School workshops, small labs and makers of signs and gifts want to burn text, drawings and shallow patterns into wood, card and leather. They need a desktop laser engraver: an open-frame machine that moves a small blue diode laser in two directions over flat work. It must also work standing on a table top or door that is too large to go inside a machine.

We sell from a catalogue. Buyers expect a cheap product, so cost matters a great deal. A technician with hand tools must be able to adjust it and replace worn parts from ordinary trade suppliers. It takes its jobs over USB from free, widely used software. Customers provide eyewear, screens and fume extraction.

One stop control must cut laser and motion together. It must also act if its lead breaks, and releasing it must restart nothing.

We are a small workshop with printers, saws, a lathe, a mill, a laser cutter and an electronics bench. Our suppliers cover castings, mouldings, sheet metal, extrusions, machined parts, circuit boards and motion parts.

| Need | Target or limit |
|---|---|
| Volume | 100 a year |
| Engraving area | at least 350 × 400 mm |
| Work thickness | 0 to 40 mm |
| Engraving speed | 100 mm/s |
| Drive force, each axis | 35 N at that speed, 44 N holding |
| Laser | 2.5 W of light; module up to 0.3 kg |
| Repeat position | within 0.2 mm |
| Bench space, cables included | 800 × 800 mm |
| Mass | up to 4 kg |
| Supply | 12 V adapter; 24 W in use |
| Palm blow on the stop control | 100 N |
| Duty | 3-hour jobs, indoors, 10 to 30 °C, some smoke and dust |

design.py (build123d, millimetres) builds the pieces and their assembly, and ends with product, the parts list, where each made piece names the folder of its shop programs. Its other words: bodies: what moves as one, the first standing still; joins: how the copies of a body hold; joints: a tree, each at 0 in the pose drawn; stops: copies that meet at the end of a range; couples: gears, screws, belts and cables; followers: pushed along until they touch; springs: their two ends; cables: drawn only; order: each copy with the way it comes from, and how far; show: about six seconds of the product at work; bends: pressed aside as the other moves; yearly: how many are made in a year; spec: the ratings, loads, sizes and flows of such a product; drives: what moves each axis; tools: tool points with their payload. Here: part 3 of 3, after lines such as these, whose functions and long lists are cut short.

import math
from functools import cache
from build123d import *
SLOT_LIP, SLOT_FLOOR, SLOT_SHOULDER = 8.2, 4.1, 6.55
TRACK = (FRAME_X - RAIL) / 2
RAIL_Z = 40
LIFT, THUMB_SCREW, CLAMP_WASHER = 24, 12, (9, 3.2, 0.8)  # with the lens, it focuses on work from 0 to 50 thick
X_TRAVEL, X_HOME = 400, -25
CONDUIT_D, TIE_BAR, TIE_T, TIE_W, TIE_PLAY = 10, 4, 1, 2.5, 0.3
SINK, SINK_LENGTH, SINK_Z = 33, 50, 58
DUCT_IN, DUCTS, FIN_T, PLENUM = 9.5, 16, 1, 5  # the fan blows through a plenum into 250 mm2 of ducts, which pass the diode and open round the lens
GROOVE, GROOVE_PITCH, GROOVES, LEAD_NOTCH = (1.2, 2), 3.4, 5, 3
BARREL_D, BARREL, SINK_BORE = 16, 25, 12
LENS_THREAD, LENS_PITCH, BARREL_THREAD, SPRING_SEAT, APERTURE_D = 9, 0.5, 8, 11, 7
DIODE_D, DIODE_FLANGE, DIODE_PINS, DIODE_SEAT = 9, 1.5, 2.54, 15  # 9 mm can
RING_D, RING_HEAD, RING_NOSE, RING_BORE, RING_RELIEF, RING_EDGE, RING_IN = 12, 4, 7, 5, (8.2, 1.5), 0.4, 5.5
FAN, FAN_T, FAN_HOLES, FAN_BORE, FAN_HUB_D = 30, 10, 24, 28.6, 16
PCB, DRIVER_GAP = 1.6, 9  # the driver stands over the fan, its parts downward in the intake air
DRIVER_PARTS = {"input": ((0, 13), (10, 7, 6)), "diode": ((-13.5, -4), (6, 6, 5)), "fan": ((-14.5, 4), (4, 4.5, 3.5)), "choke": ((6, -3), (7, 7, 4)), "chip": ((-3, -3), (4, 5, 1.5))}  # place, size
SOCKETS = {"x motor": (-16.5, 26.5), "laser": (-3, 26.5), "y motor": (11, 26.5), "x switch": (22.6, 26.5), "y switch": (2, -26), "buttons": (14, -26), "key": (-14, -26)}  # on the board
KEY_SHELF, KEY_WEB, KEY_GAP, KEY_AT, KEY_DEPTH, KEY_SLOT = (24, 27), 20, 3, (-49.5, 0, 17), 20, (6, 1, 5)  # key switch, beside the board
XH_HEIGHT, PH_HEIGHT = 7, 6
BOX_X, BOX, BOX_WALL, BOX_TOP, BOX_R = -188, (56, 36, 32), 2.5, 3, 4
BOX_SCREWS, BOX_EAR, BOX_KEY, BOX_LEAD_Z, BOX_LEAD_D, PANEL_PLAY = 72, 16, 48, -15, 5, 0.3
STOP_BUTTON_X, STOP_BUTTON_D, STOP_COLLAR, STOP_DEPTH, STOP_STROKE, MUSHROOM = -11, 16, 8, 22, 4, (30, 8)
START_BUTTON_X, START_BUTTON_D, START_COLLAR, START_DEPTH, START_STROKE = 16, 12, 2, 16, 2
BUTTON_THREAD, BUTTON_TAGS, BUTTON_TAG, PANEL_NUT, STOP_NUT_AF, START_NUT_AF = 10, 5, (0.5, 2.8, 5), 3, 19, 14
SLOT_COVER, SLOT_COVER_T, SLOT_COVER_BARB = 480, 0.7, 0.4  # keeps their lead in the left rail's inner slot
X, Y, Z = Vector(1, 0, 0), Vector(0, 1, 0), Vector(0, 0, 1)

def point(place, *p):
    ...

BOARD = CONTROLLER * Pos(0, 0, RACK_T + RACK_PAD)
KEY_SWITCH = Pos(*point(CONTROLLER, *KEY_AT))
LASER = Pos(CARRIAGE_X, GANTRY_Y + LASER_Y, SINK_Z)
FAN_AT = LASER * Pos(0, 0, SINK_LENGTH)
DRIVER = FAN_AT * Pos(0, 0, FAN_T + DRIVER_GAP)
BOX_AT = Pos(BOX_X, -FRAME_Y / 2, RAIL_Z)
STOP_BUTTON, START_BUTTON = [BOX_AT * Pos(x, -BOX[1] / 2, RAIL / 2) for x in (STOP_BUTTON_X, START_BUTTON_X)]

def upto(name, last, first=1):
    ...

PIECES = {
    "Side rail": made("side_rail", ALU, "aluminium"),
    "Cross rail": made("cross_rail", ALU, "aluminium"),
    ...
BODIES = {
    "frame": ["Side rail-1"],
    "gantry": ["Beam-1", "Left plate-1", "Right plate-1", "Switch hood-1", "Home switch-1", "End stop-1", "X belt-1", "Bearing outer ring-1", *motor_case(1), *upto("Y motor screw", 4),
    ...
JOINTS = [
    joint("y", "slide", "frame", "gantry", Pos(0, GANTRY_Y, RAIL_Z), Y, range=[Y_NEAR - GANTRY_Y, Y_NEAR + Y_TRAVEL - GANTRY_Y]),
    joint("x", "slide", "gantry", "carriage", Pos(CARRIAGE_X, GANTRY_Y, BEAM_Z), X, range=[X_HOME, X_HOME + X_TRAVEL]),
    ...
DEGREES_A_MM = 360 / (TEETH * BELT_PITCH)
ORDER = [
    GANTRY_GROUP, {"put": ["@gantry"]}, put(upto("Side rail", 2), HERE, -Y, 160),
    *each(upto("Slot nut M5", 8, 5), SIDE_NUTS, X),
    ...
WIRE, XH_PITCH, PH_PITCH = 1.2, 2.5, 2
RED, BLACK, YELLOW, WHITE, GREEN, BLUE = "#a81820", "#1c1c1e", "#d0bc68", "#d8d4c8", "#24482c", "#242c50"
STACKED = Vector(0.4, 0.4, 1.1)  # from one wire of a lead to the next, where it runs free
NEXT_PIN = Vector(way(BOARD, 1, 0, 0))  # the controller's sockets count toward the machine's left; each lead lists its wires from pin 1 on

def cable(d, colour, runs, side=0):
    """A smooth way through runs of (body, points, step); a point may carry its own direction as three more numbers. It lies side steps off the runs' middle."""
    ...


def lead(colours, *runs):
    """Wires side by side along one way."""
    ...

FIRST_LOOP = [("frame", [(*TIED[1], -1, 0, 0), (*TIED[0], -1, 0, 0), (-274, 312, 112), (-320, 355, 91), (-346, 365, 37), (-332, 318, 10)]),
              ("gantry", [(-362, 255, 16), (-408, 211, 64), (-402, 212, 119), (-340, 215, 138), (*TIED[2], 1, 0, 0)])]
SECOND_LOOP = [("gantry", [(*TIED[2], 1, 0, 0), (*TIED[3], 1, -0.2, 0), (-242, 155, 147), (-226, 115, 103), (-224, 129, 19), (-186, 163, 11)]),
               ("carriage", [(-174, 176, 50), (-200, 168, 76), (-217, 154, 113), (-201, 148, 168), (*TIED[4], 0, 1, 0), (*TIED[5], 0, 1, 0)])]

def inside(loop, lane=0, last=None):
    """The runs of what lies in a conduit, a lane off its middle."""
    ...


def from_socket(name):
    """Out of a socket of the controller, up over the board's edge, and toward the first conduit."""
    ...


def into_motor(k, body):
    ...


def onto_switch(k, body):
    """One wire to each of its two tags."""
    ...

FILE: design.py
def on_driver(name, side, off=0):
    """The mouth of a socket under the laser's board, which looks to that side, and the way into it."""
    (x, y), size = DRIVER_PARTS[name]
    return (*point(DRIVER, x + side.X * (size[0] / 2 + off), y + side.Y * (size[1] / 2 + off), -size[2] / 2), *-side)


def onto_button(place, depth, tag):
    """From behind, onto its left (-1) or right (1) tag."""
    return (*point(place, tag * BUTTON_TAGS / 2, 0, 1 - depth - BUTTON_TAG[2]), 0, -1, 0)


# From the controller under the far rail, along the left rail's inner slot behind its cover, and under the near rail into the button box
IN_SLOT = (SLOT_FLOOR + SLOT_LIP) / 2 - TRACK - 0.5
BUTTON_LEAD = [("frame", [(*point(BOARD, *SOCKETS["buttons"], PCB + PH_HEIGHT), 0, 1, 0), (-215, 327, 32)], NEXT_PIN * PH_PITCH),
               ("frame", [(-217, 312, 23), (-221, 282, 24), (-229, 263, 29), (-244, 259, 39), *[(IN_SLOT, y, RAIL_Z, 0, -1, 0) for y in (SLOT_COVER / 2 + 5, -SLOT_COVER / 2 - 5)],
                          (-244, -259, 39), (-226, -264, 30), (-198, -274, 25), *[(*point(BOX_AT, 0, y, BOX_LEAD_Z), 0, -1, 0) for y in (3, -BOX_WALL - 1)]], STACKED)]
BUTTON_TAG_ENDS = [onto_button(place, depth, tag) for place, depth in ((STOP_BUTTON, STOP_DEPTH), (START_BUTTON, START_DEPTH)) for tag in (-1, 1)]

# Supply: 12 V 5 A from an outside adapter, through jack J1, fuse F1 (3 A) and switch Q1; the machine takes 2 A.
# Stop and start buttons: socket J7, three wires along the left rail, 1 mA. Start closes Q1, and a latch holds it closed through the stop button's contact.
#   The stop's closed contact lies between pins 1 and 2, the start's open one between pins 2 and 3 (ground).
#   In series with the stop's contact lie the key switch (socket J8, two wires) and the interlock (plug-in terminal J9, bridged as sold); opening either drops the latch.
#   Stop, a broken lead or a lost supply drops the latch: Q1 cuts motors, laser and fan, and the Nano is held in reset, which ends the job and its PWM.
#   Releasing the stop restarts nothing. After start, GRBL wakes locked ($22=1) with the beam off, until it is told to home.
# +5 V, 0.1 A: from the regulator of the Nano A1, for the drivers' logic. It is fed ahead of Q1 through diode D3, so USB alone can't light the laser.
# Y motor: A4988 module A3 (1.3 A of its 2 A a phase), socket J3, four wires of 0.25 mm2 through the first conduit.
# X motor: A4988 module A2, socket J2, four such wires through both conduits; they leave the second one past its tie on the carriage, so its pull never reaches their plug.
# Laser: socket J4 (pin 1, red: 12 V 1 A; pin 2, black: ground; pin 3, yellow: PWM from D11 with a pull-down), three wires through both conduits to the module's driver,
#   which feeds the diode (1.8 A) and the fan (12 V 0.1 A) on two wires each.
# X home switch: input D9, socket J5, two wires through the first conduit. Y home switch: input D10, socket J6, two wires behind the foot.
# The axes run open loop and are level: there is no encoder and no brake.
# The modules' stick-on heat sinks and the leads' plugs aren't drawn, and the slit, corrugated conduits are drawn smooth
CABLES = [
    *[cable(CONDUIT_D, "#3a3a3c", inside(loop)) for loop in (FIRST_LOOP, SECOND_LOOP)],
    *lead((BLACK, GREEN, BLUE, BLACK), *from_socket("y motor"), *inside(FIRST_LOOP, -1.9, last=-1), ("gantry", [(-302, 213, 132), (-292, 222, 108), (-303, 227, 80)], STACKED), into_motor(0, "gantry")),
    *lead((WHITE, YELLOW, WHITE, YELLOW), *from_socket("x motor"), *inside(FIRST_LOOP, 0.6, last=-1), *inside(SECOND_LOOP, 0.6, last=-1),
          ("carriage", [(-200, 185, 175), (-208, 176, 168), (-204, 162, 157), (-198, 154, 146), (-201, 141, 144)], STACKED), into_motor(1, "carriage")),
    *lead((RED, BLACK, YELLOW), *from_socket("laser"), *inside(FIRST_LOOP, -0.6, last=-1), *inside(SECOND_LOOP, -0.6),
          ("carriage", [(-189, 210, 174), (-181, 228, 160)], STACKED), ("laser", [(-171, 248, 140)], STACKED),
          ("laser", [(*on_driver("input", Y, 7)[:3], 0, -0.5, -0.9), on_driver("input", Y)], X * -XH_PITCH)),
    *lead((BLACK, RED), ("laser", [(*point(LASER, 0, 0, DIODE_SEAT + 8), 0, 0, 1)], X * DIODE_PINS), ("laser", [(*point(LASER, 0, 0, SINK_LENGTH - 2 * PLENUM), 0, 0, 1)], Y * 1.3),
          ("laser", [*[(*point(FAN_AT, x, 0, -LEAD_NOTCH / 2 - 0.3), -1, 0, 0) for x in (-SINK_BORE / 2 - 1, -SINK / 2)], (*point(FAN_AT, -SINK / 2 - 6, -2, FAN_T / 2), 0, 0, 1), on_driver("diode", -X)], Y * 1.3)),
    *lead((RED, BLACK), ("laser", [(*point(FAN_AT, -FAN / 2, 7, 1.5), -1, 0, 0), (*point(FAN_AT, -SINK / 2 - 5, 6, FAN_T), 0, 0, 1), on_driver("fan", -X)], Y * 1.3)),
    *lead((BLACK, BLACK), *from_socket("x switch"), *inside(FIRST_LOOP, 1.9, last=-1), *inside(SECOND_LOOP, 1.9, last=2),
          ("gantry", [(-252, 208, 116), (-252, 200, 97), (-246, 180, 94)], STACKED), *onto_switch(0, "gantry")),
    *lead((BLACK, BLACK), ("frame", [(*point(BOARD, *SOCKETS["y switch"], PCB + XH_HEIGHT), 0, 1, 0)], NEXT_PIN * XH_PITCH),
          ("frame", [(-206, 326, 30), (-240, 312, 15), (-278, 299, 16), (-280, 280, 22)], STACKED), *onto_switch(1, "frame")),
    *lead((BLACK, BLACK), ("frame", [(*point(BOARD, *SOCKETS["key"], PCB + XH_HEIGHT), 0, 1, 0)], NEXT_PIN * XH_PITCH), ("frame", [(-178, 327, 30), (-160, 330, 32)], STACKED),
          ("frame", [(*point(KEY_SWITCH, 0, 0, 1 - KEY_DEPTH - BUTTON_TAG[2]), 0, -1, 0)], X * -BUTTON_TAGS)),
    *[cable(WIRE, BLACK, [*BUTTON_LEAD, ("frame", [BUTTON_TAG_ENDS[tag]], Vector())], side) for side, tag in ((-1, 0), (0, 1), (1, 3))],
    cable(WIRE, BLACK, [("frame", [BUTTON_TAG_ENDS[1], (*point(BOX_AT, 3, -BOX[1] / 2 - 8, BOX_LEAD_Z), 1, 0, 0), (*BUTTON_TAG_ENDS[2][:3], 0, 1, 0)], Vector())]),
]

product = {
    "name": "Desktop laser engraver gantry",
    "yearly": 100,
    "pieces": PIECES,
    "bodies": BODIES,
    "joins": [["Bearing outer ring-1", "Right plate-1", "press"], ["Slot cover-1", "Side rail-1", "snap"],
              *[[f"Rubber pad-{k}", foot, "glue"] for k, foot in enumerate(upto("Right foot", 2) + upto("Left foot", 2), 1)],
              *[[f"Cable tie-{2 * k + i}", holder, "tie"] for k, holder in enumerate(("Controller rack-1", "Left plate-1", "Motor plate-1")) for i in (1, 2)]],
    "joints": JOINTS,
    # 0.4 N m x 0.71 in microsteps, on a pitch radius of 6.37, holds 44 N; at 100 mm/s about 35 N are left
    "drives": [{"joint": axis, "by": [f"Motor stator-{k}", f"Motor rotor-{k}"], "rated": 35, "peak": 44, "speed": 100, "brake": False} for k, axis in ((1, "y"), (2, "x"))],
    "couples": [{"follows": "y motor", "drive": "y", "ratio": DEGREES_A_MM, "between": ["Pulley-1", "Y belt-1"], "belt": "Y belt loop-1"},
                {"follows": "x motor", "drive": "x", "ratio": -DEGREES_A_MM, "between": ["Pulley-3", "X belt-1"], "belt": "X belt loop-1"}],
    "bends": [["Y belt loop-2", "Pulley-2"]],
    "stops": [{"joint": "y", "at": JOINTS[0]["range"][0], "between": ["Left plate-1", "Left foot-1"]}, {"joint": "y", "at": JOINTS[0]["range"][1], "between": ["Left plate-1", "Right foot-2"]},
              {"joint": "x", "at": X_HOME, "between": ["Motor plate-1", "Switch hood-1"]}, {"joint": "x", "at": X_HOME + X_TRAVEL, "between": ["Motor plate-1", "End stop-1"]},
              *[{"joint": "height", "at": end, "between": ["Thumb screw-1", "Head plate-1"]} for end in (0, LIFT)]],
    "followers": [{"joint": "x switch", "between": ["Switch lever-1", "Motor plate-1"], "toward": 1}, {"joint": "y switch", "between": ["Switch lever-2", "Left plate-1"], "toward": 1}],
    "springs": [{"copy": "Focus spring-1", "from": ["lens", point(LASER, 0, 0, RING_IN)], "to": ["laser", point(LASER, 0, 0, SPRING_SEAT)]}],
    "tools": [{"on": "Head plate-1", "at": point(LASER, 0, 0, RING_IN - RING_NOSE - RING_HEAD), "payload_kg": 0.3}],
    "cables": CABLES,
    "order": ORDER,
    "show": [{"move": {"focus": -360}, "seconds": 0.5}, {"light": True, "seconds": 0.1},
             {"move": {"x": 210, "fan": 7200}, "seconds": 2.1, "steady": True}, {"move": {"y": -160, "fan": 12960}, "seconds": 1.6, "steady": True},
             {"move": {"x": 0, "y": 0, "fan": 21600}, "seconds": 2.6, "steady": True}, {"light": False, "seconds": 0.1}],
    "spec": {"grams": 3000,
             "loads": [{"on": "Button box-1", "newtons": 100, "way": [0, 0, -1], "at": point(STOP_BUTTON)}],  # a palm on the stop button
             "volts": 12, "watts": 24, "mates": [["Left plate-1", "NEMA 17"], ["Motor plate-1", "NEMA 17"]]},
}
